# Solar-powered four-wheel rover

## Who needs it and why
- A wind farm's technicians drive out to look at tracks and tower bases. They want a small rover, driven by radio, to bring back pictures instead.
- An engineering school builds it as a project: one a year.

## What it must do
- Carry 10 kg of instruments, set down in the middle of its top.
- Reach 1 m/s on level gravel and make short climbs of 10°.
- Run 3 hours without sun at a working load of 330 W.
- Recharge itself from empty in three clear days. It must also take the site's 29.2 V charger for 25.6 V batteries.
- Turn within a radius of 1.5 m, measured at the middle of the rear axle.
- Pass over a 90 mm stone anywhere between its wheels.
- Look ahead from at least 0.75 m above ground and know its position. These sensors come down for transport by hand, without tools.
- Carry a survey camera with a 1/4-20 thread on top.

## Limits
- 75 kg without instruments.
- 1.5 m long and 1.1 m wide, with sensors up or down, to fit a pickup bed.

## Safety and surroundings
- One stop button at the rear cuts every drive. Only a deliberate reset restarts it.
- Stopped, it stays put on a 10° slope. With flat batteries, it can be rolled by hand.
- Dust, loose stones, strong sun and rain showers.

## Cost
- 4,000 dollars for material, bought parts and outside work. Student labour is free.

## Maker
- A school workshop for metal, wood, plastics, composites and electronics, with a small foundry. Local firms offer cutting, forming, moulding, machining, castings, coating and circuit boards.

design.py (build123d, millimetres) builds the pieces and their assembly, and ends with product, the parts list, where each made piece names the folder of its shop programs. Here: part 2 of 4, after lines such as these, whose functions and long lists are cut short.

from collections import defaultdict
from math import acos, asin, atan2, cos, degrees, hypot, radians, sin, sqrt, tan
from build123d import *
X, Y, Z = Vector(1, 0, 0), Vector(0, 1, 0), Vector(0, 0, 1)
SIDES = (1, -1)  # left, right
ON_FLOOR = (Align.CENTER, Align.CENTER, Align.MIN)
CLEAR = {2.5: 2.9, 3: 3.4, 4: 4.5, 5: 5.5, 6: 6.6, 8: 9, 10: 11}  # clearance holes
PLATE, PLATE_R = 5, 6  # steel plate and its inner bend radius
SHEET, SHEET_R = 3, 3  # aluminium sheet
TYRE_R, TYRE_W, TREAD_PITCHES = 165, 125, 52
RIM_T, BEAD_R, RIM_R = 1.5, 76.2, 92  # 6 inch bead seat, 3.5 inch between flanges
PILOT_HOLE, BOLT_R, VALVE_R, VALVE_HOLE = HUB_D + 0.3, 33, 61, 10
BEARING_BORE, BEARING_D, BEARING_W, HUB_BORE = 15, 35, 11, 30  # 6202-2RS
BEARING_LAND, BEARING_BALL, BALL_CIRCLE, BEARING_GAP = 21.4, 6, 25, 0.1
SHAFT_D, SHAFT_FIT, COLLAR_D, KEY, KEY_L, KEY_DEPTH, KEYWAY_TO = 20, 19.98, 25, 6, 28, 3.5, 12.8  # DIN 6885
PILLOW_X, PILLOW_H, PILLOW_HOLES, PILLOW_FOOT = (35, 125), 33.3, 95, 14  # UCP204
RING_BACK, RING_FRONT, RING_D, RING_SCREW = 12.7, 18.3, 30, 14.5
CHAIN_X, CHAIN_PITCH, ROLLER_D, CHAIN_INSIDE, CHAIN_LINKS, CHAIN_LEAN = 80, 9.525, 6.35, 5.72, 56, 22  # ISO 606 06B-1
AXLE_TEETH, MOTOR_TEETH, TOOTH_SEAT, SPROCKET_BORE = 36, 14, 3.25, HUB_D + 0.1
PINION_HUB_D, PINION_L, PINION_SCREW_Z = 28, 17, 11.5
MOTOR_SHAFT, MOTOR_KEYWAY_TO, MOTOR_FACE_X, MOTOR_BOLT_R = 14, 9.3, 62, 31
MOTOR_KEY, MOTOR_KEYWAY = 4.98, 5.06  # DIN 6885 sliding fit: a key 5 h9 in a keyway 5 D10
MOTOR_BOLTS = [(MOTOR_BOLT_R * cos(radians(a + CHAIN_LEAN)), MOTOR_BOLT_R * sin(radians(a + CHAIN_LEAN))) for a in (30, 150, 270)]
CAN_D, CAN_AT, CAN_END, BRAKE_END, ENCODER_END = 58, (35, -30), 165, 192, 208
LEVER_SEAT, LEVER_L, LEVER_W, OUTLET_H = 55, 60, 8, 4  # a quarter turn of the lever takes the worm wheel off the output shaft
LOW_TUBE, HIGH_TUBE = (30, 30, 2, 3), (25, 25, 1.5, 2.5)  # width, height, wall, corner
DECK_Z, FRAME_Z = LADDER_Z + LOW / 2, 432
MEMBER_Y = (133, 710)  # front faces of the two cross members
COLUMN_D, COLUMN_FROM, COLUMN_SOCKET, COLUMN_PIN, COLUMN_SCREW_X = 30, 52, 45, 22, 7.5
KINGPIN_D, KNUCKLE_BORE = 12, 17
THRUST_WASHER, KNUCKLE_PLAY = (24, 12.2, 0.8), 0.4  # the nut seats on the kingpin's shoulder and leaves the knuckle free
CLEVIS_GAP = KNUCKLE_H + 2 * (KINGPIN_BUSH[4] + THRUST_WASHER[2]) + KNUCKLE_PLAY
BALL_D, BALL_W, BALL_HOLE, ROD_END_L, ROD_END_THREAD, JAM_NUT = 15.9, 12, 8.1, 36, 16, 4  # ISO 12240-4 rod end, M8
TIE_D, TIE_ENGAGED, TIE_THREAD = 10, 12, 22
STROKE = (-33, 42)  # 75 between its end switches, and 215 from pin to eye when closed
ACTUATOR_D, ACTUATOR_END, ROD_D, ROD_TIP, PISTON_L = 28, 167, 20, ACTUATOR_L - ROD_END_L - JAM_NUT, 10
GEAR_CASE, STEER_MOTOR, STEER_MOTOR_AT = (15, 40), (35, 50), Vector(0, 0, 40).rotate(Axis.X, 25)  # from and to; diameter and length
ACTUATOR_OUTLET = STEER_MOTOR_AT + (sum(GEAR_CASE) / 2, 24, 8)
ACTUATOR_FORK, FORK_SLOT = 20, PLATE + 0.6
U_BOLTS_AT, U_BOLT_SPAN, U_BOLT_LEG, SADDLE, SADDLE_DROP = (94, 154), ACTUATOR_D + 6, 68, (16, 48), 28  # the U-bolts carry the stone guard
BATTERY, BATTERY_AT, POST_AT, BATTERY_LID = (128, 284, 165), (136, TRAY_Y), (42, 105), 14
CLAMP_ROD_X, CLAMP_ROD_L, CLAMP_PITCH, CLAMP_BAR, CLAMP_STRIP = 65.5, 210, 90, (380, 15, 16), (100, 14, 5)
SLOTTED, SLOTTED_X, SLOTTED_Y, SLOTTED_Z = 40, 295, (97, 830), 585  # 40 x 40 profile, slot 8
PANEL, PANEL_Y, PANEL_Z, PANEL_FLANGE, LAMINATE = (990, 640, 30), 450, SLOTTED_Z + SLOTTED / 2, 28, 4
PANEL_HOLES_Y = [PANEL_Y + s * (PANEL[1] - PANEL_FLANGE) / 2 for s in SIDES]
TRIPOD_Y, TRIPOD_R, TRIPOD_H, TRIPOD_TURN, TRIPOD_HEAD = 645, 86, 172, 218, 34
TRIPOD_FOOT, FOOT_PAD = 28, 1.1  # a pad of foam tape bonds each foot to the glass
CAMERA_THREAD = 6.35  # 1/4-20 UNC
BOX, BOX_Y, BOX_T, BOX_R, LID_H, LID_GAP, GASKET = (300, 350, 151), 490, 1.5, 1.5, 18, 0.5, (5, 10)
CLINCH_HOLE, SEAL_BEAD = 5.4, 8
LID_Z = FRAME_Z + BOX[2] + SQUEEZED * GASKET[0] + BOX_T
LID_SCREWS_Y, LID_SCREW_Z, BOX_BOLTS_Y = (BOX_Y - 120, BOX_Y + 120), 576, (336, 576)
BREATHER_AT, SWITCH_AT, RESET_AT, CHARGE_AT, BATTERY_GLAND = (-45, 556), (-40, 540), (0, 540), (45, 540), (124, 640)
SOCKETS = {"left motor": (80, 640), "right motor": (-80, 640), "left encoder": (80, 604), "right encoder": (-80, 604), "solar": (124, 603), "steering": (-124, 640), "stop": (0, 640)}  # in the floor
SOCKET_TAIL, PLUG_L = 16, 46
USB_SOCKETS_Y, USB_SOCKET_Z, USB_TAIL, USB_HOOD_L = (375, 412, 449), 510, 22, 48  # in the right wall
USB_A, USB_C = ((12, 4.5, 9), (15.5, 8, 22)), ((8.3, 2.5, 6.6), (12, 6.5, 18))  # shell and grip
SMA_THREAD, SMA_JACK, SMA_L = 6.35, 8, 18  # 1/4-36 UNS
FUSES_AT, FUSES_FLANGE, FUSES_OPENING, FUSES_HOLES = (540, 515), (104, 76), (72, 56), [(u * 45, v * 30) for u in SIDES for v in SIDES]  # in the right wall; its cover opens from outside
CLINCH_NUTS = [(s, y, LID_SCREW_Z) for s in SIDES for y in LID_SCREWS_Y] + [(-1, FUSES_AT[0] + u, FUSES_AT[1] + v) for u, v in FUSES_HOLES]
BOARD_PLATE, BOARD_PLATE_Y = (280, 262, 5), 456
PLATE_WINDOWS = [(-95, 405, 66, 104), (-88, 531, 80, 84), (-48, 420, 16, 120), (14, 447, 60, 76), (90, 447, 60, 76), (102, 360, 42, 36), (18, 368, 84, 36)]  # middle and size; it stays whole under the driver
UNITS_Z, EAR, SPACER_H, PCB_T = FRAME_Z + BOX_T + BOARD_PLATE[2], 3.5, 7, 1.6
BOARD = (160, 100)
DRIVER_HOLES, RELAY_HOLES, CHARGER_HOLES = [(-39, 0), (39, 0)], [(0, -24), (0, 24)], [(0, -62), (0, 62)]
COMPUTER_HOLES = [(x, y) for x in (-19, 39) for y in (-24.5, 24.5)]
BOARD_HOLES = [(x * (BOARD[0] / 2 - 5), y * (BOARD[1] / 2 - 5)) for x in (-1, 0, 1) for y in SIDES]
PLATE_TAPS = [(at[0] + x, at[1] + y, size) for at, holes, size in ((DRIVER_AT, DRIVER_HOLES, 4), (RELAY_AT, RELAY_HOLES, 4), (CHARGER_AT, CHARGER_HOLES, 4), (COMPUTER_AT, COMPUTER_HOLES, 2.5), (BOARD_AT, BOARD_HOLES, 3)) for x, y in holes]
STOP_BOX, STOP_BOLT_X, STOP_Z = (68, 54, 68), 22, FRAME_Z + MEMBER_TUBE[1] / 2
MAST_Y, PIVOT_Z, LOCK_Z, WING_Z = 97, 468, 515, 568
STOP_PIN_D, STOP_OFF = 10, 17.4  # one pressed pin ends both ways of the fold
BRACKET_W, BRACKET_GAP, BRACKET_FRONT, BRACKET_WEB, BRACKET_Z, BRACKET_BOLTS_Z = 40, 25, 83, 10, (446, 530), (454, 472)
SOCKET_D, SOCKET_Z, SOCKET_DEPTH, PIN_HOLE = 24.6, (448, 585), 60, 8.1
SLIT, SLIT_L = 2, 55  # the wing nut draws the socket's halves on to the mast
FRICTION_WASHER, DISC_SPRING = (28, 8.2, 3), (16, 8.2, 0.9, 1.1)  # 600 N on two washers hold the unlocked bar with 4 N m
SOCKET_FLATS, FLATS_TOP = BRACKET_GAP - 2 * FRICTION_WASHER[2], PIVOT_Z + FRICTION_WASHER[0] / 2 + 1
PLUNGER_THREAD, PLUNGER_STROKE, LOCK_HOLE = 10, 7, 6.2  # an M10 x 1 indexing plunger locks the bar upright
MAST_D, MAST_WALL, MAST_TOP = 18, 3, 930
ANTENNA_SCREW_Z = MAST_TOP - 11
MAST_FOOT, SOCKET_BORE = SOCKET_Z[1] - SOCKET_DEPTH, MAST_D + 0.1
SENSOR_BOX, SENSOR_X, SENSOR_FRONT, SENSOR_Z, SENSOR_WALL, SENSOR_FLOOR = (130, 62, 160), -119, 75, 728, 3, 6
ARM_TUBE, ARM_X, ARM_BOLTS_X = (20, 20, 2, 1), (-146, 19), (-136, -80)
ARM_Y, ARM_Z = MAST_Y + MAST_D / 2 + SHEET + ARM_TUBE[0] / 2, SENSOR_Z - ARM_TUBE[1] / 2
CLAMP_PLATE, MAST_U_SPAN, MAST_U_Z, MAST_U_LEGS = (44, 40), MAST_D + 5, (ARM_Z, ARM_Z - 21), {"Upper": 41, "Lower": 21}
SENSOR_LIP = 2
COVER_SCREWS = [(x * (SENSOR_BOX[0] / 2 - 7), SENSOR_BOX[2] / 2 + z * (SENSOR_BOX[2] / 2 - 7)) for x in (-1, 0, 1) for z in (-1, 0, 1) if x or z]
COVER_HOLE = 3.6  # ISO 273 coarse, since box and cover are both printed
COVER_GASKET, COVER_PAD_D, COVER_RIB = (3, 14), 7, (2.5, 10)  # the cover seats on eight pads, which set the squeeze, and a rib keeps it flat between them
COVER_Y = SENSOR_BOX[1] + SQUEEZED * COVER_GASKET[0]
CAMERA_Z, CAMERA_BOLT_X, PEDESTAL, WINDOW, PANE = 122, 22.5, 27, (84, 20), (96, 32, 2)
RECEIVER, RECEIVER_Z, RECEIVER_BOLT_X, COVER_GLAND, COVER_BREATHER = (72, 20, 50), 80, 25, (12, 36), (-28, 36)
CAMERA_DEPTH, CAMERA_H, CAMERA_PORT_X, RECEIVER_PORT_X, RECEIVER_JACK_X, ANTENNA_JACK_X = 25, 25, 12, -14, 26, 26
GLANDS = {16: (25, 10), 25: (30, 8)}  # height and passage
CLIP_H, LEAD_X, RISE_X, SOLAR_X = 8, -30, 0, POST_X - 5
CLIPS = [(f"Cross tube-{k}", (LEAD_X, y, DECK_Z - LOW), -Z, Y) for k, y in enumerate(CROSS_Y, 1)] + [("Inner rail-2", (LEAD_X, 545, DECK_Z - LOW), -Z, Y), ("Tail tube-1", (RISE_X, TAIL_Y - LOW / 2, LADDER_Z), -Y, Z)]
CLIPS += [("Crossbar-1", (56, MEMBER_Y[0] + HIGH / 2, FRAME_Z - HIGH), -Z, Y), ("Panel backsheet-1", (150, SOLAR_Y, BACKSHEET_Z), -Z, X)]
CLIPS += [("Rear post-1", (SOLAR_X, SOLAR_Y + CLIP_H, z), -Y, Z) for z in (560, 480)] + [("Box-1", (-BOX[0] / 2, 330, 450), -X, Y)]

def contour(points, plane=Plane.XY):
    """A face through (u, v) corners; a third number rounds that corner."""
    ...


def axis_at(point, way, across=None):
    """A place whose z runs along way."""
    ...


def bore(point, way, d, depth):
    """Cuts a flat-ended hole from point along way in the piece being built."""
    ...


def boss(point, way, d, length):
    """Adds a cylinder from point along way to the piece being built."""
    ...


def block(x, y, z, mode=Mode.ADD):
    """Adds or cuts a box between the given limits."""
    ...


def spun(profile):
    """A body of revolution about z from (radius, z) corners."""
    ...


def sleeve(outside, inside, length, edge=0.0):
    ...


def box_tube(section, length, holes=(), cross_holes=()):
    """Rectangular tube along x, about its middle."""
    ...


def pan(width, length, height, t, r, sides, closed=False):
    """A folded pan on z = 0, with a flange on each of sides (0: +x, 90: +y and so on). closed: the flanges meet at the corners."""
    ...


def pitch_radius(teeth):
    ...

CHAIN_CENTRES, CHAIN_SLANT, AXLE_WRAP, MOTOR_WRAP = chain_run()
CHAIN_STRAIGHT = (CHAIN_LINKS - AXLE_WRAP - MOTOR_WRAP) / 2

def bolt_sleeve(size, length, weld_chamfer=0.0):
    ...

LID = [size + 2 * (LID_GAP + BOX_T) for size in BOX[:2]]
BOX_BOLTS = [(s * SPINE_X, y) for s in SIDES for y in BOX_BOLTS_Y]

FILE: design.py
def make_box():
    width, length, height = BOX
    with BuildPart() as part:
        add(pan(width, length, height, BOX_T, BOX_R, (0, 90, 180, 270), closed=True))
        for x, y in BOX_BOLTS:
            bore((x, y - BOX_Y, 0), Z, CLEAR[6], BOX_T)
        for x, y in (BATTERY_GLAND, *SOCKETS.values()):
            bore((x, y - BOX_Y, 0), Z, 16.4, BOX_T)
        for s, y, z in CLINCH_NUTS:
            bore((s * width / 2, y - BOX_Y, z - FRAME_Z), X * -s, CLINCH_HOLE, BOX_T)
        bore((BREATHER_AT[0], -length / 2, BREATHER_AT[1] - FRAME_Z), Y, 16.4, BOX_T)
        for x, z in (SWITCH_AT, RESET_AT, CHARGE_AT):
            bore((x, length / 2, z - FRAME_Z), -Y, 16.4, BOX_T)
        for y in USB_SOCKETS_Y:
            bore((-width / 2, y - BOX_Y, USB_SOCKET_Z - FRAME_Z), X, 20.4, BOX_T)
        with BuildSketch(Plane.YZ.offset(-width / 2)):
            with Locations((FUSES_AT[0] - BOX_Y, FUSES_AT[1] - FRAME_Z)):
                RectangleRounded(*FUSES_OPENING, 3)
        extrude(amount=BOX_T, mode=Mode.SUBTRACT)
    return part.part


def make_corner_seal():
    """A bead of sealant shuts the slit and the bend relief; the origin is the box's inside corner."""
    with BuildPart() as part:
        extrude(contour([(0, 0), (-SEAL_BEAD, 0), (0, -SEAL_BEAD)], Plane.XY.offset(BOX_T)), BOX[2] - BOX_T)
        add(Pos(BOX_T - BOX[0] / 2, BOX_T - BOX[1] / 2) * make_box(), mode=Mode.SUBTRACT)
    return part.part


def make_box_lid():
    """Drawn upside down."""
    with BuildPart() as part:
        add(pan(*LID, LID_H, BOX_T, BOX_R, (0, 90, 180, 270), closed=True))
        for s in SIDES:
            for y in LID_SCREWS_Y:
                bore((s * LID[0] / 2, y - BOX_Y, LID_Z - LID_SCREW_Z), X * -s, CLEAR[4], BOX_T)
    return part.part


def make_lid_gasket():
    with BuildPart() as part:
        with BuildSketch():
            RectangleRounded(BOX[0] + 2 * LID_GAP, BOX[1] + 2 * LID_GAP, 1)
            RectangleRounded(BOX[0] - 2 * GASKET[1], BOX[1] - 2 * GASKET[1], 4, mode=Mode.SUBTRACT)
        extrude(amount=GASKET[0])
    return part.part


def make_board_plate():
    with BuildPart() as part:
        with BuildSketch():
            RectangleRounded(*BOARD_PLATE[:2], 6)
            for x, y, *size in PLATE_WINDOWS:
                with Locations((x, y - BOARD_PLATE_Y)):
                    RectangleRounded(*size, 6, mode=Mode.SUBTRACT)
        extrude(amount=BOARD_PLATE[2])
        for x, y, d in PLATE_TAPS + [(*at, CLEAR[6]) for at in BOX_BOLTS]:
            bore((x, y - BOARD_PLATE_Y, 0), Z, d, BOARD_PLATE[2])
    return part.part


def make_control_board():
    with BuildPart() as part:
        with BuildSketch():
            Rectangle(*BOARD)
            with Locations(*BOARD_HOLES):
                Circle(1.6, mode=Mode.SUBTRACT)
        extrude(amount=PCB_T)
    return part.part


# Handle bar
BRACKET_PINS = [(MAST_Y, PIVOT_Z, PIN_HOLE), (MAST_Y + STOP_OFF, PIVOT_Z + STOP_OFF, STOP_PIN_D - 0.03)]
BRACKET_R, CHEEK = 10, PLUNGER_THREAD
BRACKET_X = (-BRACKET_GAP / 2 - CHEEK, BRACKET_W - BRACKET_GAP / 2 - CHEEK)
ARM_MID = sum(ARM_X) / 2
ARM_HOLES = [(x - ARM_MID, 5, -1, 0) for x in ARM_BOLTS_X]
ARM_CROSS_HOLES = [(s * MAST_U_SPAN / 2 - ARM_MID, 5, 1, 0) for s in SIDES]


def make_handle_bracket():
    """Its right cheek is thicker, for the plunger's thread."""
    back, side = MEMBER_Y[0], BRACKET_X[0]
    with BuildPart() as part:
        extrude(contour([(BRACKET_FRONT, BRACKET_Z[0], BRACKET_R), (back, BRACKET_Z[0]), (back, BRACKET_Z[1]), (BRACKET_FRONT, BRACKET_Z[1], BRACKET_R)], Plane.YZ.offset(side)), BRACKET_W)
        block((-BRACKET_GAP / 2, BRACKET_GAP / 2), (BRACKET_FRONT, back - BRACKET_WEB), BRACKET_Z, Mode.SUBTRACT)
        for y, z, d in BRACKET_PINS:
            bore((side, y, z), X, d, BRACKET_W)
        bore((side, MAST_Y, LOCK_Z), X, PLUNGER_THREAD, CHEEK)
        for z in BRACKET_BOLTS_Z:
            bore((0, back, z), -Y, 6, BRACKET_WEB)
    return part.part


def make_mast_socket():
    """z is the height above ground. The heel under the pivot meets the stop pin when the bar is folded."""
    r, hole, (low, top) = SOCKET_D / 2, SOCKET_BORE / 2, SOCKET_Z
    with BuildPart() as part:
        revolve(contour([(0, low), (r - 1, low), (r, low + 1), (r, top - 1), (r - 1, top), (hole + 0.5, top), (hole, top - 0.5), (hole, MAST_FOOT), (5, MAST_FOOT), (0, MAST_FOOT - 1.8)], Plane.XZ), Axis.Z)
        for z, d in ((PIVOT_Z, PIN_HOLE), (LOCK_Z, LOCK_HOLE)):
            bore((-r, 0, z), X, d, SOCKET_D)
        bore((0, -r, WING_Z), Y, CLEAR[5], SOCKET_D)
        for s in SIDES:
            block((s * SOCKET_FLATS / 2, s * r), (-r, r), (low, FLATS_TOP), Mode.SUBTRACT)
        with BuildSketch(Plane.YZ):
            with Locations((0, top)):
                SlotOverall(2 * SLIT_L, SLIT, rotation=90)
        extrude(amount=r, both=True, mode=Mode.SUBTRACT)
    return part.part


def make_mast():
    with BuildPart() as part:
        add(sleeve(MAST_D, MAST_D - 2 * MAST_WALL, MAST_TOP - MAST_FOOT))
        for z in (WING_Z, ANTENNA_SCREW_Z):
            bore((0, -MAST_D / 2, z - MAST_FOOT), Y, CLEAR[5], MAST_D)
    return part.part


def make_sensor_arm():
    return box_tube(ARM_TUBE, ARM_X[1] - ARM_X[0], ARM_HOLES, ARM_CROSS_HOLES)


def make_arm_sleeve():
    return bolt_sleeve(5, ARM_TUBE[0] - ARM_TUBE[2])


def make_clamp_plate():
    with BuildPart() as part:
        with BuildSketch():
            RectangleRounded(*CLAMP_PLATE, 3)
            with GridLocations(MAST_U_SPAN, MAST_U_Z[0] - MAST_U_Z[1], 2, 2):
                Circle(CLEAR[5] / 2, mode=Mode.SUBTRACT)
        extrude(amount=SHEET)
    return part.part


def make_sensor_box():
    """The origin is the middle of its lower front edge; it opens to the rear."""
    (width, depth, height), wall = SENSOR_BOX, SENSOR_WALL
    with BuildPart() as part:
        with BuildSketch(Plane.XZ):
            with Locations((0, height / 2)):
                RectangleRounded(width, height, 4)
        extrude(amount=-depth)
        chamfer(part.edges().group_by(Axis.Y)[0], 1)
        block((-width / 2 - SENSOR_LIP, width / 2 + SENSOR_LIP), (0, depth), (0, SENSOR_FLOOR))
        block((-width / 2, width / 2), (0, 0.6), (SENSOR_FLOOR, SENSOR_FLOOR + 1), Mode.SUBTRACT)
        block((wall - width / 2, width / 2 - wall), (wall, depth), (SENSOR_FLOOR, height - wall), Mode.SUBTRACT)
        for x, z in COVER_SCREWS:
            block((x - 5, x + 5), (wall, depth), (z - 5, z + 5))
            boss((x, depth, z), Y, COVER_PAD_D, COVER_Y - depth)
            bore((x, COVER_Y, z), -Y, 4, 8)
        with BuildSketch(Plane.XZ):
            with Locations((0, CAMERA_Z)):
                RectangleRounded(*WINDOW, 5)
        extrude(amount=-wall, mode=Mode.SUBTRACT)
        for x in ARM_BOLTS_X:
            bore((x - SENSOR_X, ARM_Y - SENSOR_FRONT, 0), Z, CLEAR[5], SENSOR_FLOOR)
    return part.part


def make_sensor_cover():
    """Its inner face is y = 0; two pillars hold the camera up to the window."""
    width, _, height = SENSOR_BOX
    with BuildPart() as part:
        with BuildSketch(Plane.XZ):
            with Locations((0, height / 2)):
                RectangleRounded(width, height, 4)
        extrude(amount=-SENSOR_WALL)
        with BuildSketch(Plane.XZ):
            with Locations((0, height / 2)):
                for inset, mode in ((COVER_GASKET[1] + 0.5, Mode.ADD), (COVER_GASKET[1] + 0.5 + COVER_RIB[0], Mode.SUBTRACT)):
                    RectangleRounded(width - 2 * inset, height - 2 * inset, 4, mode=mode)
        extrude(amount=COVER_RIB[1])
        for (x, z), d in ((COVER_GLAND, 25.4), (COVER_BREATHER, 16.4)):
            bore((x, 0, z), Y, d, SENSOR_WALL)
        for s in SIDES:
            boss((s * CAMERA_BOLT_X, 0, CAMERA_Z), -Y, 14, PEDESTAL)
            for x, z in ((CAMERA_BOLT_X, CAMERA_Z), (RECEIVER_BOLT_X, RECEIVER_Z)):
                bore((s * x, SENSOR_WALL, z), -Y, CLEAR[3], SENSOR_WALL + PEDESTAL)
        for x, z in COVER_SCREWS:
            bore((x, 0, z), Y, COVER_HOLE, SENSOR_WALL)
    return part.part


def make_cover_gasket():
    width, _, height = SENSOR_BOX
    with BuildPart() as part:
        with BuildSketch():
            RectangleRounded(width, height, 4)
            RectangleRounded(width - 2 * COVER_GASKET[1], height - 2 * COVER_GASKET[1], 4, mode=Mode.SUBTRACT)
            with Locations(*[(x, z - height / 2) for x, z in COVER_SCREWS]):
                Circle(COVER_PAD_D / 2 + 0.2, mode=Mode.SUBTRACT)
        extrude(amount=COVER_GASKET[0])
    return part.part


def make_camera_pane():
    with BuildPart() as part:
        with BuildSketch():
            RectangleRounded(*PANE[:2], 4)
        extrude(amount=PANE[2])
    return part.part


# Bought units
def make_tyre():
    """Turf tyre about z. Tyre, inner tube and valve are one body"""
    both = lambda side: contour(side + [(p[0], -p[1], *p[2:]) for p in side[::-1]], Plane.XZ)
    tread = [(TYRE_R - 0.2, 12), (TYRE_R - 3, 36), (TYRE_R - 9, 53), (TYRE_R - 14, 58), (142, 60.5)]
    casing = [(TYRE_R - 4.5, 22), (TYRE_R - 13, 52), (144, 58.5), (124, TYRE_W / 2 + 3, 40), (94, 46, 10)]
    bead = [(RIM_R - 3, 45.3), (BEAD_R + 3, 44.5), (BEAD_R, 41.5), (BEAD_R, 34), (73.5, 28), (71.5, 10.5), (58, 2)]
    long, peak, lugs = 14.4, 4.5, []
    for row, (lateral, wide) in enumerate(((-51, 14), (-24, 10.5), (0, 10.5), (24, 10.5), (51, 14))):
        chevron = [(-long / 2, -wide), (peak - long / 2, 0), (-long / 2, wide), (long / 2, wide), (long / 2 + peak, 0), (long / 2, -wide)]
        with BuildPart() as lug:
            extrude(contour([(u - peak / 2, v + lateral) for u, v in chevron], Plane.YZ.offset(145)), 25)
            extrude(both(tread), long, both=True, mode=Mode.INTERSECT)
        lugs.append(Rot(0, 0, 1 + row % 2 * 180 / TREAD_PITCHES) * lug.part)
    with BuildPart() as part:
        revolve(both(casing + bead), Axis.Z)
        boss((VALVE_R, 0, 2), Z, 8, 22)
        boss((VALVE_R, 0, 24), Z, 9, 10)
        revolve(both([(153, 22), (143, 50), (122, 56), (92, 38), (80, 34), (75, 8)]), Axis.Z, mode=Mode.SUBTRACT)
        with PolarLocations(0, TREAD_PITCHES):
            add(lugs, clean=False)
    return part.part


def make_pillow_block():
    """The shaft runs along z; the base is at +y."""
    with BuildPart() as part:
        extrude(contour([(-63.5, PILLOW_H), (63.5, PILLOW_H), (63.5, PILLOW_H - PILLOW_FOOT, 5), (-63.5, PILLOW_H - PILLOW_FOOT, 5)]), 19, both=True)
        extrude(contour([(-35, PILLOW_H - PILLOW_FOOT), (35, PILLOW_H - PILLOW_FOOT), (30, 0), (-30, 0)]), 10, both=True)
        Cylinder(31.5, 23)
        Cylinder(RING_D / 2 + 0.05, 40, mode=Mode.SUBTRACT)
        Cylinder(20.05, 14.1, mode=Mode.SUBTRACT)
        for s in SIDES:
            bore((s * PILLOW_HOLES / 2, PILLOW_H, 0), -Y, 12, PILLOW_FOOT)
    return part.part


def make_pillow_ring():
    with BuildPart() as part:
        boss((0, 0, -RING_BACK), Z, RING_D, RING_BACK + RING_FRONT)
        Cylinder(20, 14)
        Cylinder(SHAFT_D / 2, 40, mode=Mode.SUBTRACT)
        bore((0, 0, RING_SCREW), -X, 6, RING_D)
    return part.part


def make_left_gearmotor():
    """The output runs along x from the mounting face; the worm lies above it and the can points forward."""
    high, side = CAN_AT
    with BuildPart() as part:
        boss((0, 0, 0), -X, 76, 56)
        fillet(part.edges().filter_by(GeomType.CIRCLE), 3)
        boss((side, 14, high), -Y, 36, 60)
        boss((side, -42, high), -Y, CAN_D + 2, 14)
        boss((side, -56, high), -Y, CAN_D, CAN_END - 56)
        block((side, 6), (-CAN_END + 6, -CAN_END + 40), (high - 12, high + 12))
        boss((0, 0, 0), X, 24, 4)
        boss((side, 0, high), Z, 30, LEVER_SEAT - high)
        block((side - 8, side - LEVER_W / 2 - 0.05), (8.5, 12), (LEVER_SEAT, LEVER_SEAT + 5))
        block((side + 8.5, side + 12), (-8, -LEVER_W / 2 - 0.05), (LEVER_SEAT, LEVER_SEAT + 5))
        bore((side, 0, LEVER_SEAT), -Z, 8.1, 12)
        bore((side, 0, LEVER_SEAT - 8), -Z, 12.1, 4.1)
        bore((4, 0, 0), -X, MOTOR_SHAFT + 0.1, 50)
        bore((-18, 0, 0), -X, 40.2, 20)
        for y, z in MOTOR_BOLTS:
            bore((0, y, z), -X, 6, 14)
    return part.part


def make_right_gearmotor():
    with BuildPart() as part:
        add(mirror(make_left_gearmotor(), Plane.YZ, mode=Mode.PRIVATE))
    return part.part


def make_gearmotor_output():
    """Worm wheel, shaft and key; z = 0 is the mounting face."""
    seat = CHAIN_X - PLATE / 2 - MOTOR_FACE_X
    with BuildPart() as part:
        boss((0, 0, -45), Z, MOTOR_SHAFT - 0.02, 45 + seat + PINION_L + 1)
        boss((0, 0, -37.9), Z, 40, 19.8)
        block((0, MOTOR_KEYWAY_TO - 0.3), (-MOTOR_KEY / 2, MOTOR_KEY / 2), (seat, seat + PINION_L))
    return part.part


def make_freewheel_lever():
    """Points along +y while the motor drives; a detent in the gearbox holds it at each stop."""
    with BuildPart() as part:
        revolve(contour([(0, -12), (6, -12), (6, -8.1), (4, -8.1), (4, 0.1), (8, 0.1), (8, 6), (0, 6)], Plane.XZ), Axis.Z)
        block((-LEVER_W / 2, LEVER_W / 2), (0, LEVER_L - 7), (1, 6))
        boss((0, LEVER_L - 7, 1), Z, 14, 5)
    return part.part


def make_motor_brake():
    length = BRAKE_END - CAN_END
    with BuildPart() as part:
        revolve(contour([(0, 0), (28, 0), (28, length, 2), (0, length)], Plane.XZ), Axis.Z)
        boss((0, 0, length / 2), Y, 8, 28 + OUTLET_H)
    return part.part


def make_motor_encoder():
    length = ENCODER_END - BRAKE_END
    with BuildPart() as part:
        revolve(contour([(0, 0), (20, 0), (19, length, 3), (0, length)], Plane.XZ), Axis.Z)
        boss((0, 0, length / 2), Y, 8, 20 + OUTLET_H)
    return part.part


def chain_rollers():
    """Roller centres with the axle at the origin and the motor on +x; the first is on -x."""
    big, small, out = pitch_radius(AXLE_TEETH), pitch_radius(MOTOR_TEETH), Vector(1, 0).rotate(Axis.Z, CHAIN_SLANT - 90)
    leave, arrive, upper = out * big, X * CHAIN_CENTRES + out * small, []
    for k in range(CHAIN_LINKS // 2 + 1):
        if k <= AXLE_WRAP / 2:
            upper.append((X * -big).rotate(Axis.Z, k * 360 / AXLE_TEETH))
        elif k <= AXLE_WRAP / 2 + CHAIN_STRAIGHT:
            upper.append(leave + (arrive - leave) * ((k - AXLE_WRAP / 2) / CHAIN_STRAIGHT))
        else:
            upper.append(X * CHAIN_CENTRES + (X * small).rotate(Axis.Z, (k - CHAIN_LINKS / 2) * 360 / MOTOR_TEETH))
    return upper + [Vector(p.X, -p.Y) for p in upper[-2:0:-1]]


def make_chain():
    rollers = chain_rollers()
    with BuildPart() as part:
        with BuildSketch(Plane.XY.offset(CHAIN_INSIDE / 2), Plane.XY.offset(-CHAIN_INSIDE / 2 - 2.4)):
            with Locations(*rollers):
                Circle(4.1)
            with Locations(*[Pos((a + b) / 2) * Rot(0, 0, degrees(atan2(b.Y - a.Y, b.X - a.X))) for a, b in zip(rollers, rollers[1:] + rollers[:1])]):
                Rectangle(CHAIN_PITCH, 6)
        extrude(amount=2.4)
        with Locations(*rollers):
            Cylinder(ROLLER_D / 2, CHAIN_INSIDE + 1)
    return part.part


def make_actuator():
    """The origin is the pin of its fork, and its rod runs along x. The gear case holds the potentiometer and the end switches."""
    back, front = GEAR_CASE
    with BuildPart() as part:
        Cylinder(ACTUATOR_FORK / 2, ACTUATOR_FORK)
        Box(back, ACTUATOR_FORK, ACTUATOR_FORK, align=(Align.MIN, Align.CENTER, Align.CENTER))
        block((-back, back - 1), (-back, back), (-FORK_SLOT / 2, FORK_SLOT / 2), Mode.SUBTRACT)
        Cylinder(PIN_HOLE / 2, ACTUATOR_FORK, mode=Mode.SUBTRACT)
        middle = (STEER_MOTOR_AT.Y / 2, STEER_MOTOR_AT.Z / 2)
        with BuildSketch(Plane.YZ.offset(back)):
            SlotCenterPoint(middle, (0, 0), STEER_MOTOR[0] + 0.6)
        extrude(amount=front - back)
        boss(STEER_MOTOR_AT + X * front, X, *STEER_MOTOR)
        boss((front, 0, 0), X, ACTUATOR_D, ACTUATOR_END - front)
        boss(ACTUATOR_OUTLET, -Y, 10, 20)
        bore((front, 0, 0), X, ROD_D + 3.1, STROKE[1] - STROKE[0] + PISTON_L)
        bore((front, 0, 0), X, ROD_D + 0.1, ACTUATOR_END)
    return part.part


def make_actuator_rod():
    """It ends in an M8 stud."""
    start = GEAR_CASE[1] - STROKE[0]
    with BuildPart() as part:
        boss((start, 0, 0), X, ROD_D + 3, PISTON_L)
        boss((start, 0, 0), X, ROD_D, ROD_TIP - start)
        boss((ROD_TIP, 0, 0), X, 8, JAM_NUT + TIE_ENGAGED)
    return part.part


def u_bolt(d, span, leg):
    """It closes round the y axis, with its legs toward -z."""
    with BuildPart() as part:
        with BuildLine(Plane.XZ) as path:
            Line((span / 2, -leg), (span / 2, 0))
            ThreePointArc((span / 2, 0), (0, span / 2), (-span / 2, 0))
            Line((-span / 2, 0), (-span / 2, -leg))
        with BuildSketch(Plane((span / 2, 0, -leg))):
            Circle(d / 2)
        sweep(path=path.wire())
    return part.part


def make_actuator_u_bolt():
    return u_bolt(6, U_BOLT_SPAN, U_BOLT_LEG)


def make_saddle():
    """The tube runs along x through the origin."""
    length, width = SADDLE
    with BuildPart() as part:
        block((-length / 2, length / 2), (-width / 2, width / 2), (-SADDLE_DROP, -7))
        fillet(part.edges().filter_by(Axis.Z), 4)
        bore((-length / 2, 0, 0), X, ACTUATOR_D, length)
        for s in SIDES:
            bore((0, s * U_BOLT_SPAN / 2, 0), -Z, CLEAR[6], SADDLE_DROP)
    return part.part


def make_upper_u_bolt():
    return u_bolt(5, MAST_U_SPAN, MAST_U_LEGS["Upper"])


def make_lower_u_bolt():
    return u_bolt(5, MAST_U_SPAN, MAST_U_LEGS["Lower"])


def make_rod_end():
    """The eye is about z; the shank points to +x."""
    with BuildPart() as part:
        Cylinder(12, 9)
        revolve(contour([(9, 0), (9, 4.2), (13, 4.2), (19, 6.25), (ROD_END_L - 5, 6.25), (ROD_END_L - 5, 8), (ROD_END_L, 8), (ROD_END_L, 0)]), Axis.X)
        Sphere(BALL_D / 2 + 0.05, mode=Mode.SUBTRACT)
        bore((ROD_END_L, 0, 0), -X, 8, ROD_END_THREAD)
    return part.part


def make_rod_end_ball():
    with BuildPart() as part:
        Sphere(BALL_D / 2)
        Cylinder(BALL_D, BALL_W, mode=Mode.INTERSECT)
        Cylinder(4, BALL_W, mode=Mode.SUBTRACT)
    return part.part


def shoulder_screw(d, length, thread, thread_l, head, high):
    """ISO 7379; its head bears on z = 0."""
    r, core, tip = d / 2 - 0.01, thread / 2, -length - thread_l
    with BuildPart() as part:
        revolve(contour([(0, tip), (core - 0.8, tip), (core, tip + 0.8), (core, -length), (r - 0.3, -length), (r, 0.3 - length), (r, 0), (head / 2, 0), (head / 2, high - 1), (head / 2 - 1, high), (0, high)], Plane.XZ), Axis.Z)
        with BuildSketch(Plane.XY.offset(high)):
            RegularPolygon(d / 4, 6, major_radius=False)
        extrude(amount=-0.55 * high, mode=Mode.SUBTRACT)
    return part.part


def make_kingpin():
    return shoulder_screw(KINGPIN_D, CLEVIS_GAP + 2 * PLATE, 10, 16, 18, 9)


def make_actuator_pin():
    return shoulder_screw(8, ACTUATOR_FORK, 6, 11, 13, 5.5)


def make_thrust_washer():
    return sleeve(*THRUST_WASHER)


def make_grease_nipple():
    return spun([(0, -5), (3, -5), (3, 0), (4, 0), (4, 3), (2.2, 4), (2.2, 6), (3.2, 7.5), (2, 10), (0, 10)])


def make_shaft_key():
    with BuildPart() as part:
        with BuildSketch(Plane.YZ):
            SlotOverall(KEY_L - 0.02, KEY - 0.02, rotation=90)
        extrude(amount=KEY)
    return part.part


def tube_plug(section):
    width, _, wall, corner = section
    with BuildPart() as part:
        with BuildSketch():
            RectangleRounded(width, width, corner)
        extrude(amount=3)
        with BuildSketch():
            RectangleRounded(width - 2 * wall, width - 2 * wall, 1)
        extrude(amount=-10)
    return part.part


def make_large_plug():
    return tube_plug(LOW_TUBE)


def make_small_plug():
    return tube_plug(HIGH_TUBE)


def make_battery():
    width, length, height = BATTERY
    with BuildPart() as part:
        Box(width, length, height, align=ON_FLOOR)
        fillet(part.edges().filter_by(Axis.Z), 10)
        fillet(part.edges().group_by(Axis.Z)[-1], 5)
        with BuildSketch(Plane.XY.offset(height - BATTERY_LID)):  # the seam of its lid
            Rectangle(width, length)
            RectangleRounded(width - 2, length - 2, 9, mode=Mode.SUBTRACT)
        extrude(amount=-2, mode=Mode.SUBTRACT)
        for s in SIDES:
            boss((s * POST_AT[0], POST_AT[1], height), Z, 16, 3)
            bore((s * POST_AT[0], POST_AT[1], height + 3), -Z, 6, 12)
    return part.part


def make_cable_lug():
    with BuildPart() as part:
        Cylinder(6.5, 1.5, align=ON_FLOOR)
        block((-4, 4), (0, 13), (0, 1.5))
        boss((0, 11, 3.5), Y, 7.5, 11)
        bore((0, 0, 0), Z, 6.4, 1.5)
    return part.part


def make_main_fuse():
    with BuildPart() as part:
        Cylinder(6.5, 1.5, align=ON_FLOOR)
        block((-4, 4), (0, 13), (0, 1.5))
        block((-10, 10), (11, 42), (-3, 13))
        bore((0, 0, 0), Z, 6.4, 1.5)
    return part.part


def make_terminal_cap():
    """Grips the battery's post, whose top is z = 0, and lets the lug out toward +y."""
    with BuildPart() as part:
        revolve(contour([(7.75, -3), (10.5, -3), (10.5, 10, 3), (0, 10), (0, 8), (7.75, 8)], Plane.XZ), Axis.Z)
        block((-4.1, 4.1), (0, 11), (-3, 1.7), Mode.SUBTRACT)
    return part.part


def make_cable_clip():
    """The cable runs along x, and snaps in through the slit."""
    with BuildPart() as part:
        Box(16, 16, 2.5, align=ON_FLOOR)
        boss((-2.5, 0, CLIP_H), X, 12, 5)
        bore((-2.5, 0, CLIP_H), X, 9, 5)
        block((-2.5, 2.5), (0, 6), (CLIP_H - 1, CLIP_H + 1), Mode.SUBTRACT)
    return part.part


def make_slot_nut():
    """Its top bears under the lips of the slot, which runs along x."""
    with BuildPart() as part:
        extrude(contour([(-6.7, 0), (6.7, 0), (6.7, -4), (5, -5.7), (-5, -5.7), (-6.7, -4)], Plane.YZ), 8, both=True)
        block((-8, 8), (-3.9, 3.9), (0, 2))
        bore((0, 0, 2), -Z, 6, 8)
    return part.part


def make_panel_frame():
    """With M6 rivet nuts in its four fixing holes."""
    width, length, height = PANEL
    with BuildPart() as part:
        Box(width, length, height, align=ON_FLOOR)
        for inset, low, high in ((PANEL_FLANGE, 0, 2), (1.5, 2, height - 3 - LAMINATE), (9, 2, height), (1.5, height - 1.5 - LAMINATE, height - 1.5)):
            block((inset - width / 2, width / 2 - inset), (inset - length / 2, length / 2 - inset), (low, high), Mode.SUBTRACT)
        for s in SIDES:
            for y in PANEL_HOLES_Y:
                boss((s * SLOTTED_X, y - PANEL_Y, 1), Z, 10, 10)
                bore((s * SLOTTED_X, y - PANEL_Y, 0), Z, 6, 11)
    return part.part


def make_panel_laminate():
    """Glass over 36 cells; its face is z = 0."""
    width, length = PANEL[0] - 6, PANEL[1] - 6
    with BuildPart() as part:
        block((-width / 2, width / 2), (-length / 2, length / 2), (-LAMINATE, 0))
        with BuildSketch():
            Rectangle(width - 25, length - 15)
            with GridLocations(106, 154, 9, 4):
                Rectangle(103, 151, mode=Mode.SUBTRACT)
        extrude(amount=-0.5, mode=Mode.SUBTRACT)
    return part.part


def make_panel_backsheet():
    with BuildPart() as part:
        Box(PANEL[0] - 20, PANEL[1] - 20, 0.5, align=ON_FLOOR)
    return part.part


def make_junction_box():
    with BuildPart() as part:
        Box(100, 70, 18, align=ON_FLOOR)
        fillet(part.edges().filter_by(Axis.Z), 6)
    return part.part


def make_tripod():
    """Three legs on flat feet, and a centre column with a 1/4-20 stud."""
    with BuildPart() as part:
        boss((0, 0, TRIPOD_H - 18), Z, 32, 18)
        boss((0, 0, 20), Z, 10, TRIPOD_H - 30)
        boss((0, 0, TRIPOD_H), Z, CAMERA_THREAD, 5)
        for k in range(3):
            foot, hip = (Vector(r, 0, z).rotate(Axis.Z, 120 * k) for r, z in ((TRIPOD_R, 5), (9, TRIPOD_H - 10)))
            boss(foot, (hip - foot).normalized(), 11, (hip - foot).length)
            boss((foot.X, foot.Y, 0), Z, TRIPOD_FOOT, 8)
    return part.part


def make_foot_pad():
    with BuildPart() as part:
        Cylinder(TRIPOD_FOOT / 2, FOOT_PAD, align=ON_FLOOR)
    return part.part


def make_tripod_head():
    """Ball head with a 1/4-20 stud."""
    with BuildPart() as part:
        revolve(contour([(0, 0), (15, 0), (15, 18, 6), (6, 20), (6, TRIPOD_HEAD - 6), (20, TRIPOD_HEAD - 6), (20, TRIPOD_HEAD), (CAMERA_THREAD / 2, TRIPOD_HEAD), (CAMERA_THREAD / 2, TRIPOD_HEAD + 5), (0, TRIPOD_HEAD + 5)], Plane.XZ), Axis.Z)
        boss((0, 0, 10), X, 7, 30)
        boss((26, 0, 10), X, 13, 14)
        bore((0, 0, 0), Z, CAMERA_THREAD, 6)
    return part.part


def usb_mouth(place, kind):
    """Cuts a socket in the piece being built; place has its z pointing out of it. Its springs are drawn as a tight fit"""
    width, height, depth = kind[0]
    with Locations(place):
        Box(width, height - 0.04, depth, align=(Align.CENTER, Align.CENTER, Align.MAX), mode=Mode.SUBTRACT)


SURVEY_PORT, CAMERA_PORT = axis_at((0, 18, 20), Y), axis_at((CAMERA_PORT_X, -CAMERA_DEPTH / 2, -CAMERA_H / 2), -Z)
RECEIVER_PORT, RECEIVER_JACK = (axis_at((x, -RECEIVER[1], 0), -Y) for x in (RECEIVER_PORT_X, RECEIVER_JACK_X))
ANTENNA_JACK = axis_at((ANTENNA_JACK_X, 0, 0), -Z)


def make_survey_camera():
    with BuildPart() as part:
        Box(62, 36, 44, align=ON_FLOOR)
        fillet(part.edges(), 5)
        boss((0, -18, 24), -Y, 28, 10)
        bore((0, -28, 24), Y, 20, 2)
        bore((0, 0, 0), Z, CAMERA_THREAD, 7)
        usb_mouth(SURVEY_PORT, USB_C)
    return part.part

def cased_unit(base, case, holes):
    """A case on a fixing flange."""
    with BuildPart() as part:
        with BuildSketch():
            RectangleRounded(*base, 4)
        extrude(amount=EAR)
        with BuildSketch():
            RectangleRounded(*case[:2], 2)
        extrude(amount=case[2])
        for x, y in holes:
            bore((x, y, 0), Z, CLEAR[4], EAR)
    return part.part


def screw_terminals(points, high):
    """Adds a terminal with a wire hole at each point, up to that height."""
    for x, y in points:
        block((x - 4.5, x + 4.5), (y - 5, y + 5), (EAR, high))
        bore((x, y, high), -Z, 5, 2)


DRIVER_PINS = {name: (27.5 - 11 * k, 27) for k, name in enumerate(("M1A", "M1B", "B+", "B-", "M2A", "M2B"))} | {"S": (0, -28)}
FUSES_PINS = {name: (13.5 * k - 27, v) for v, row in ((14, ("feed", "F4", "F2", "F1", "F3")), (-14, ("N0", "N4", "N2", "N1", "N3"))) for k, name in enumerate(row)}
RELAY_PINS = {"30": (-9, 11), "87": (9, 11), "86": (9, -11), "85": (-9, -11)}
CHARGER_PINS = {name: (18 - 12 * k, 46) for k, name in enumerate(("PV+", "PV-", "B+", "B-"))}
DRIVER_H, FUSES_H, FUSES_BARB, RELAY_H, CHARGER_H = 24, 30, 0.5, 46, 36
USB_X, USB_Y = -44, (-19, -1, 18)
COMPUTER_PORTS = [axis_at((USB_X, y, 9), -X) for y in USB_Y]


def make_motor_driver():
    with BuildPart() as part:
        add(cased_unit((90, 70), (68, 66, 12), DRIVER_HOLES))
        with Locations((0, -1, 12)):
            with GridLocations(8, 1, 8, 1):
                Box(2, 40, 12, align=ON_FLOOR)
        screw_terminals(DRIVER_PINS.values(), DRIVER_H)
    return part.part


def make_fuse_block():
    """Its sealed flange bears on the wall at z = 0; the fuses stand outside, and the terminals reach in."""
    inner = [size - 1 for size in FUSES_OPENING]
    with BuildPart() as part:
        add(cased_unit(FUSES_FLANGE, (*FUSES_OPENING, 10), FUSES_HOLES))
        for s in SIDES:
            side = s * FUSES_OPENING[1] / 2
            extrude(contour([(side, 7), (side + s * FUSES_BARB, 7.5), (side, 10)], Plane.YZ), 6, both=True)
        with Locations((0, 0, 10)):
            with GridLocations(14, 1, 4, 1):
                Box(5, 19, 12, align=ON_FLOOR)
        with BuildSketch():
            RectangleRounded(*inner, 3)
        extrude(amount=8 - FUSES_H)
        for u, v in FUSES_PINS.values():
            block((u - 4.5, u + 4.5), (v - 5, v + 5), (-FUSES_H, 0))
            bore((u, v, -FUSES_H), Z, 5, 2)
    return part.part


def make_fuse_cover():
    with BuildPart() as part:
        for wall, high, mode in ((2, 26, Mode.ADD), (0, 24, Mode.SUBTRACT)):
            with BuildSketch(Plane.XY.offset(EAR)):
                RectangleRounded(*(size + 2 * wall for size in FUSES_OPENING), 2 + wall)
            extrude(amount=high - EAR, mode=mode)
        with Locations((0, 0, 7)):
            Box(13, FUSES_OPENING[1] + 2 * FUSES_BARB + 0.4, 3.5, align=ON_FLOOR, mode=Mode.SUBTRACT)
    return part.part


def make_relay():
    with BuildPart() as part:
        add(cased_unit((32, 60), (32, 34, 38), RELAY_HOLES))
        screw_terminals(RELAY_PINS.values(), RELAY_H)
    return part.part


def make_charger():
    with BuildPart() as part:
        add(cased_unit((65, 138), (65, 110, 28), CHARGER_HOLES))
        screw_terminals(CHARGER_PINS.values(), CHARGER_H)
    return part.part


def make_computer():
    with BuildPart() as part:
        with BuildSketch():
            RectangleRounded(85, 56, 3)
            with Locations(*COMPUTER_HOLES):
                Circle(1.4, mode=Mode.SUBTRACT)
        extrude(amount=PCB_T)
        for y in USB_Y:
            block((USB_X, USB_X + 19), (y - 7, y + 7), (PCB_T, 17))
        for port in COMPUTER_PORTS:
            usb_mouth(port, USB_A)
        block((-15, 35), (22, 27), (PCB_T, 10))
        block((4, 22), (-6, 12), (PCB_T, 4))
        with Locations((13, 3, 4)):
            with GridLocations(4, 1, 5, 1):
                Box(1.2, 18, 9, align=ON_FLOOR)
    return part.part


def make_board_spacer():
    return sleeve(6, 3.2, SPACER_H)


def make_breather():
    """Air passes under the rim of its cap."""
    return spun([(0, -8), (8, -8), (8, 0), (11, 0), (11, 3), (13, 3), (13, 8, 3), (0, 8)])


def make_panel_socket():
    """Its sealed flange bears on z = 0, and a rib in its mouth keys the plug."""
    with BuildPart() as part:
        revolve(contour([(0, -SOCKET_TAIL), (6, -SOCKET_TAIL), (6, -12), (8, -12), (8, 0), (11, 0), (11, 3), (8, 3), (8, 13), (6, 13), (6, 4), (0, 4)], Plane.XZ), Axis.Z)
        block((5, 6.5), (-0.9, 0.9), (4, 13))
    return part.part


def make_cable_plug():
    """Placed as its socket is. Its coupling ring is drawn in one with it"""
    with BuildPart() as part:
        revolve(contour([(0, 4), (5.9, 4), (5.9, 13), (8, 13), (8, 4), (11, 4), (11, 19), (9, 20), (9, PLUG_L - 8), (7, PLUG_L), (0, PLUG_L)], Plane.XZ), Axis.Z)
        block((4.9, 6), (-1, 1), (4, 13), Mode.SUBTRACT)
    return part.part


def make_socket_cap():
    return spun([(8, 4), (11, 4), (11, 16, 2), (0, 16), (0, 13), (8, 13)])


def make_usb_bulkhead():
    with BuildPart() as part:
        revolve(contour([(0, -USB_TAIL), (8, -USB_TAIL), (8, -12), (10, -12), (10, 0), (14, 0), (14, 3), (10, 3), (10, 12), (0, 12)], Plane.XZ), Axis.Z)
        usb_mouth(Pos(0, 0, 12), USB_A)
    return part.part


def make_hooded_plug():
    """A USB-A plug in its sealing hood."""
    with BuildPart() as part:
        revolve(contour([(0, 12), (10, 12), (10, 4), (13, 4), (13, 20), (10.5, 21), (10.5, USB_HOOD_L - 8), (6, USB_HOOD_L), (0, USB_HOOD_L)], Plane.XZ), Axis.Z)
        with Locations((0, 0, 12)):
            Box(*USB_A[0], align=(Align.CENTER, Align.CENTER, Align.MAX))
    return part.part


def make_usb_plug(shell, grip):
    """Its shell lies under z = 0, and its corners are drawn square"""
    with BuildPart() as part:
        with BuildSketch():
            RectangleRounded(*grip[:2], 2)
        extrude(amount=grip[2])
        Box(*shell, align=(Align.CENTER, Align.CENTER, Align.MAX))
    return part.part


def make_sma_plug():
    """z = 0 is the foot of its jack."""
    with BuildPart() as part:
        with Locations((0, 0, 3)):
            add(hexagon(8, 7))
        boss((0, 0, 10), Z, 4.5, SMA_L - 10)
        bore((0, 0, 0), Z, SMA_THREAD, SMA_JACK)
    return part.part


def make_reset_button():
    return spun([(0, -30), (7, -30), (7, -12), (8, -12), (8, 0), (11, 0), (11, 2), (9, 3), (6.5, 3), (6.5, 5, 1), (0, 5)])


def make_key_switch():
    with BuildPart() as part:
        revolve(contour([(0, -30), (7, -30), (7, -12), (8, -12), (8, 0), (11, 0), (11, 3), (9, 5), (0, 5)], Plane.XZ), Axis.Z)
        block((-1, 1), (-9, 9), (5, 24))
    return part.part


def make_stop_box():
    """Its back is y = 0."""
    width, depth, height = STOP_BOX
    with BuildPart() as part:
        block((-width / 2, width / 2), (0, depth), (-height / 2, height / 2))
        fillet(part.edges().filter_by(Axis.Y), 6)
        boss((0, depth / 2, -height / 2), -Z, 16, 12)
        for s in SIDES:
            bore((s * STOP_BOLT_X, 0, 0), Y, 6, 13)
    return part.part


def make_stop_button():
    return spun([(0, 0), (14, 0), (14, 8), (11, 8), (11, 18), (20, 18), (20, 28, 7), (0, 30)])


def make_plunger_body():
    with BuildPart() as part:
        add(hexagon(12, 5))
        boss((0, 0, 0.2 - CHEEK), Z, PLUNGER_THREAD, CHEEK + 12.8)
        bore((0, 0, -CHEEK), Z, 6.04, CHEEK + 13)
        bore((0, 0, 1), Z, 8.2, PLUNGER_STROKE + 3)
    return part.part


def make_lock_pin():
    """Pin, spring collar and knob of the plunger; its spring lies inside the unit."""
    tip = -CHEEK - PLUNGER_STROKE + 0.5
    return spun([(0, tip), (2.4, tip), (3, tip + 0.6), (3, 1), (4, 1), (4, 4), (3, 4), (3, 13.2), (6, 13.2), (5.5, 17), (10, 19), (10, 24, 2), (0, 24)])


def make_friction_washer():
    return sleeve(*FRICTION_WASHER)


def make_disc_spring():
    """As fitted; free, it stands 1.25 high."""
    outside, inside, t, high = DISC_SPRING
    return spun([(outside / 2, 0), (outside / 2, t), (inside / 2, high), (inside / 2, high - t)])


def make_depth_camera():
    with BuildPart() as part:
        with BuildSketch(Plane.XZ):
            SlotOverall(90, CAMERA_H)
        extrude(amount=CAMERA_DEPTH)
        for x in (-30, -10, 10, 30):
            bore((x, -CAMERA_DEPTH, 0), Y, 9, 1)
        for s in SIDES:
            bore((s * CAMERA_BOLT_X, 0, 0), -Y, 3, 7)
        usb_mouth(CAMERA_PORT, USB_C)
    return part.part


def make_receiver():
    with BuildPart() as part:
        Box(*RECEIVER, align=(Align.CENTER, Align.MAX, Align.CENTER))
        fillet(part.edges().filter_by(Axis.Y), 4)
        for s in SIDES:
            bore((s * RECEIVER_BOLT_X, 0, 0), -Y, 3, 7)
        usb_mouth(RECEIVER_PORT, USB_C)
        boss(RECEIVER_JACK.position, -Y, SMA_THREAD, SMA_JACK)
    return part.part


def make_antenna():
    """Its socket goes over the mast, whose top is z = 0."""
    with BuildPart() as part:
        revolve(contour([(MAST_D / 2 + 0.1, -22), (15, -22), (15, 0), (36, 3), (36, 14, 4), (20, 24, 20), (0, 25), (0, 0), (MAST_D / 2 + 0.1, 0)], Plane.XZ), Axis.Z)
        bore((0, 0, ANTENNA_SCREW_Z - MAST_TOP), -Y, 5, 16)
        boss(ANTENNA_JACK.position, Z, 10, 4)
        boss(ANTENNA_JACK.position, -Z, SMA_THREAD, SMA_JACK)
    return part.part


# Standard parts
SOCKET_HEADS = {2.5: (4.5, 2), 3: (5.5, 2.5), 4: (7, 3), 5: (8.5, 4), 6: (10, 5), 8: (13, 6)}  # head, key
BUTTON_HEADS = {3: (5.7, 1.65, 2), 4: (7.6, 2.2, 2.5), 5: (9.5, 2.75, 3), 6: (10.5, 3.3, 4), 8: (14, 4.4, 5)}  # head, height, key
HEXAGONS = {5: (8, 3.5, 4.7, 6.2), 6: (10, 4, 5.2, 7), 8: (13, 5.3, 6.8, 9.2), 10: (16, 6.4, 8.4, 11.4), 12: (18, 7.5, 10.8, 14.4), 16: (24, 10, 14.8, 19.6)}  # flats, head, nut, lock nut
WASHERS = {8: (16, 8.4, 1.6), 10: (20, 10.5, 2), 12: (24, 13, 2.5), 16: (30, 17, 3)}  # outside, bore, thickness
SPRING_WASHERS, SEALING_WASHER = {5: (9.2, 5.1, 1.2), 6: (11.8, 6.1, 1.6), 8: (14.8, 8.1, 2)}, (7, 3.2, 0.5)


def hexagon(flats, height):
    corner = flats / sqrt(3)
    with BuildPart() as part:
        with BuildSketch():
            RegularPolygon(flats / 2, 6, major_radius=False)
        extrude(amount=height)
        edge = min(0.07 * flats, 0.4 * height)
        revolve(contour([(0, 0), (flats / 2 - 0.05, 0), (corner + 0.1, edge), (corner + 0.1, height - edge), (flats / 2 - 0.05, height), (0, height)], Plane.XZ), Axis.Z, mode=Mode.INTERSECT)
    return part.part


def keyed_screw(d, length, head, key, top):
    with BuildPart() as part:
        revolve(contour([(0, -length), (0.4 * d, -length), (d / 2, 0.1 * d - length), (d / 2, 0), *head, (0, top)], Plane.XZ), Axis.Z)
        with BuildSketch(Plane.XY.offset(top)):
            RegularPolygon(key / 2, 6, major_radius=False)
        extrude(amount=-0.55 * (top or d), mode=Mode.SUBTRACT)
    return part.part


def make_cap_screw(d, length):
    head, key = SOCKET_HEADS[d]
    return keyed_screw(d, length, [(head / 2, 0), (head / 2, 0.9 * d), (0.45 * head, d)], key, d)


def make_button_screw(d, length):
    head, high, key = BUTTON_HEADS[d]
    return keyed_screw(d, length, [(head / 2, 0), (head / 2, 0.15 * high), (0.45 * head, 0.4 * high), (0.24 * head, high)], key, high)


def make_set_screw(d, length):
    return keyed_screw(d, length, [], d / 2, 0)


def make_hex_bolt(d, length):
    with BuildPart() as part:
        add(hexagon(*HEXAGONS[d][:2]))
        boss((0, 0, 0), -Z, d, length)
    return part.part


def plain_nut(d, flats, height):
    with BuildPart() as part:
        add(hexagon(flats, height))
        bore((0, 0, 0), Z, d, height)
    return part.part


def make_lock_nut(d):
    flats, _, body, high = HEXAGONS[d]
    with BuildPart() as part:
        add(plain_nut(d, flats, body))
        revolve(contour([(d / 2, body), (0.47 * flats, body), (0.4 * flats, high), (d / 2, high)], Plane.XZ), Axis.Z)
    return part.part


def make_jam_nut():
    return plain_nut(8, HEXAGONS[8][0], JAM_NUT)


def make_gland_nut(d):
    return plain_nut(d, d + 4, 4)


def make_wing_nut():
    with BuildPart() as part:
        Cone(5, 4, 6.5, align=ON_FLOOR)
        for s in SIDES:
            extrude(contour([(s * 3.5, 1), (s * 9.5, 6), (s * 12.5, 11.5), (s * 8.5, 13), (s * 3.5, 6.5)], Plane.XZ), 1, both=True)
        bore((0, 0, 0), Z, 5, 6.5)
    return part.part


def make_washer(d):
    return sleeve(*WASHERS[d])


def make_gland(d):
    """Its rubber insert, with one hole for each lead, is drawn as one passage"""
    high, passage = GLANDS[d]
    with BuildPart() as part:
        add(hexagon(d + 3, 3.5))
        revolve(contour([(0, -8), (d / 2, -8), (d / 2, 0), (0.47 * d, 0), (0.47 * d, 5.5), (d / 2 + 2.4, 5.5), (d / 2 + 2.4, high - 5), (0.47 * d, high), (0, high)], Plane.XZ), Axis.Z)
        bore((0, 0, -8), Z, passage, high + 8)
    return part.part


def make_spring_washer(d):
    with BuildPart() as part:
        add(sleeve(*SPRING_WASHERS[d]))
        block((0, d), (-0.25, 0.25), (0, d), Mode.SUBTRACT)
    return part.part


def make_sealing_washer():
    return sleeve(*SEALING_WASHER)


def make_clinch_nut():
    """Its far end is closed, so no water passes."""
    return spun([(2, -1.4), (2.7, -1.4), (2.7, 0), (3.95, 0), (3.95, 1), (2.7, 1), (2.7, 8), (0, 8), (0, 6.5), (2, 6.5)])


def make_insert():
    return spun([(1.5, -5), (2, -5), (2, 0), (1.5, 0)])


def make_spring_pin():
    with BuildPart() as part:
        add(sleeve(6, 3.6, COLUMN_D, 0.6))
        block((0, 3), (-0.2, 0.2), (0, COLUMN_D), Mode.SUBTRACT)
    return part.part


def make_stop_pin():
    r = STOP_PIN_D / 2
    return spun([(0, 0), (r - 0.8, 0), (r, 1.6), (r, BRACKET_W - 1.6), (r - 0.8, BRACKET_W), (0, BRACKET_W)])


def make_clamp_rod():
    return spun([(0, -CLAMP_ROD_L), (3, -CLAMP_ROD_L), (3, 0), (0, 0)])


def make_bearing_inner():
    """With its row of balls as one ring"""
    with BuildPart() as part:
        add(sleeve(BEARING_LAND, BEARING_BORE, BEARING_W))
        with Locations(Z * BEARING_W / 2):
            Torus(BALL_CIRCLE / 2, BEARING_BALL / 2)
    return part.part


def make_bearing_outer():
    """With its groove and the seals on both faces."""
    with BuildPart() as part:
        add(sleeve(BEARING_D, BEARING_LAND + 2 * BEARING_GAP, BEARING_W, 0.3))
        with Locations(Z * BEARING_W / 2):
            Torus(BALL_CIRCLE / 2, BEARING_BALL / 2 + BEARING_GAP, mode=Mode.SUBTRACT)
    return part.part


# Where each copy lies, and the order in which the rover goes together
places, bodies, joins = defaultdict(list), defaultdict(list, frame=[]), []
HAND = {1: "left", -1: "right"}
ALONG_Y, UPRIGHT = Rot(0, 0, 90), Rot(0, -90, 0)


def copy(piece, place=Pos(), body="frame"):
    places[piece].append(place)
    bodies[body].append(f"{piece}-{len(places[piece])}")
    return bodies[body][-1]


def copies(piece, shape):
    return [place * shape for place in places[piece]]


def put(what, way=None, travel=60):
    step = {"put": [what] if isinstance(what, str) else list(what)}
    return step | {"from": list(way), "travel": travel} if way else step


def led(what, *moves):
    return put(what) | {"path": [list(move) for move in moves]}


def group(name, steps, way, travel):
    return [{"group": name, "steps": steps}, put("@" + name, way, travel)]


def join(how, one, *others):
    joins.extend([one, other, how] for other in others)
    return one


def screws(kind, d, length, points, out, body="frame"):
    """Heads bear at points and face out. Screws with no lock nut or spring washer have a locking patch on their thread"""
    return put([copy(f"{kind} M{d}x{length}", axis_at(p, out), body) for p in points], out, length + 5)


def nuts(piece, points, out, body="frame", travel=20):
    return put([copy(piece, axis_at(p, out), body) for p in points], out, travel)


def locked(kind, d, length, points, out, body="frame"):
    """Screws on spring washers."""
    return [nuts(f"Spring washer M{d}", points, out, body, 10), screws(kind, d, length, [Vector(p) + out * SPRING_WASHERS[d][2] for p in points], out, body)]


def bolts(kind, d, length, points, out, grip, body="frame", round_by=()):
    """Through bolts with their lock nuts; round_by leads the nuts in from the side."""
    travel = length - grip + 3
    locks = [copy(f"Lock nut M{d}", axis_at(Vector(p) - out * grip, -out), body) for p in points]
    return [screws(kind, d, length, points, out, body), led(locks, out * -travel, *round_by) if round_by else put(locks, -out, travel)]


def sleeves(piece, tube, section, holes, axis=Z, body="frame"):
    """Pushes sleeves through the near wall of a tube until they meet the far one."""
    name, _, k = tube.rpartition("-")
    across, size = (Y, section[1]) if axis == Z else (Z, section[0])
    seats = [places[name][int(k) - 1] * axis_at(X * x + across * offset + axis * side * (section[2] - size / 2), axis * side) for x, _, side, offset in holes]
    return [put(copy(piece, seat, body), Plane(seat).z_dir, size + 5) for seat in seats]


def clips(*holders):
    return [put(join("glue", copy("Cable clip", axis_at(at, way, along)), holder), way, 30) for holder, at, way, along in CLIPS if holder in holders]
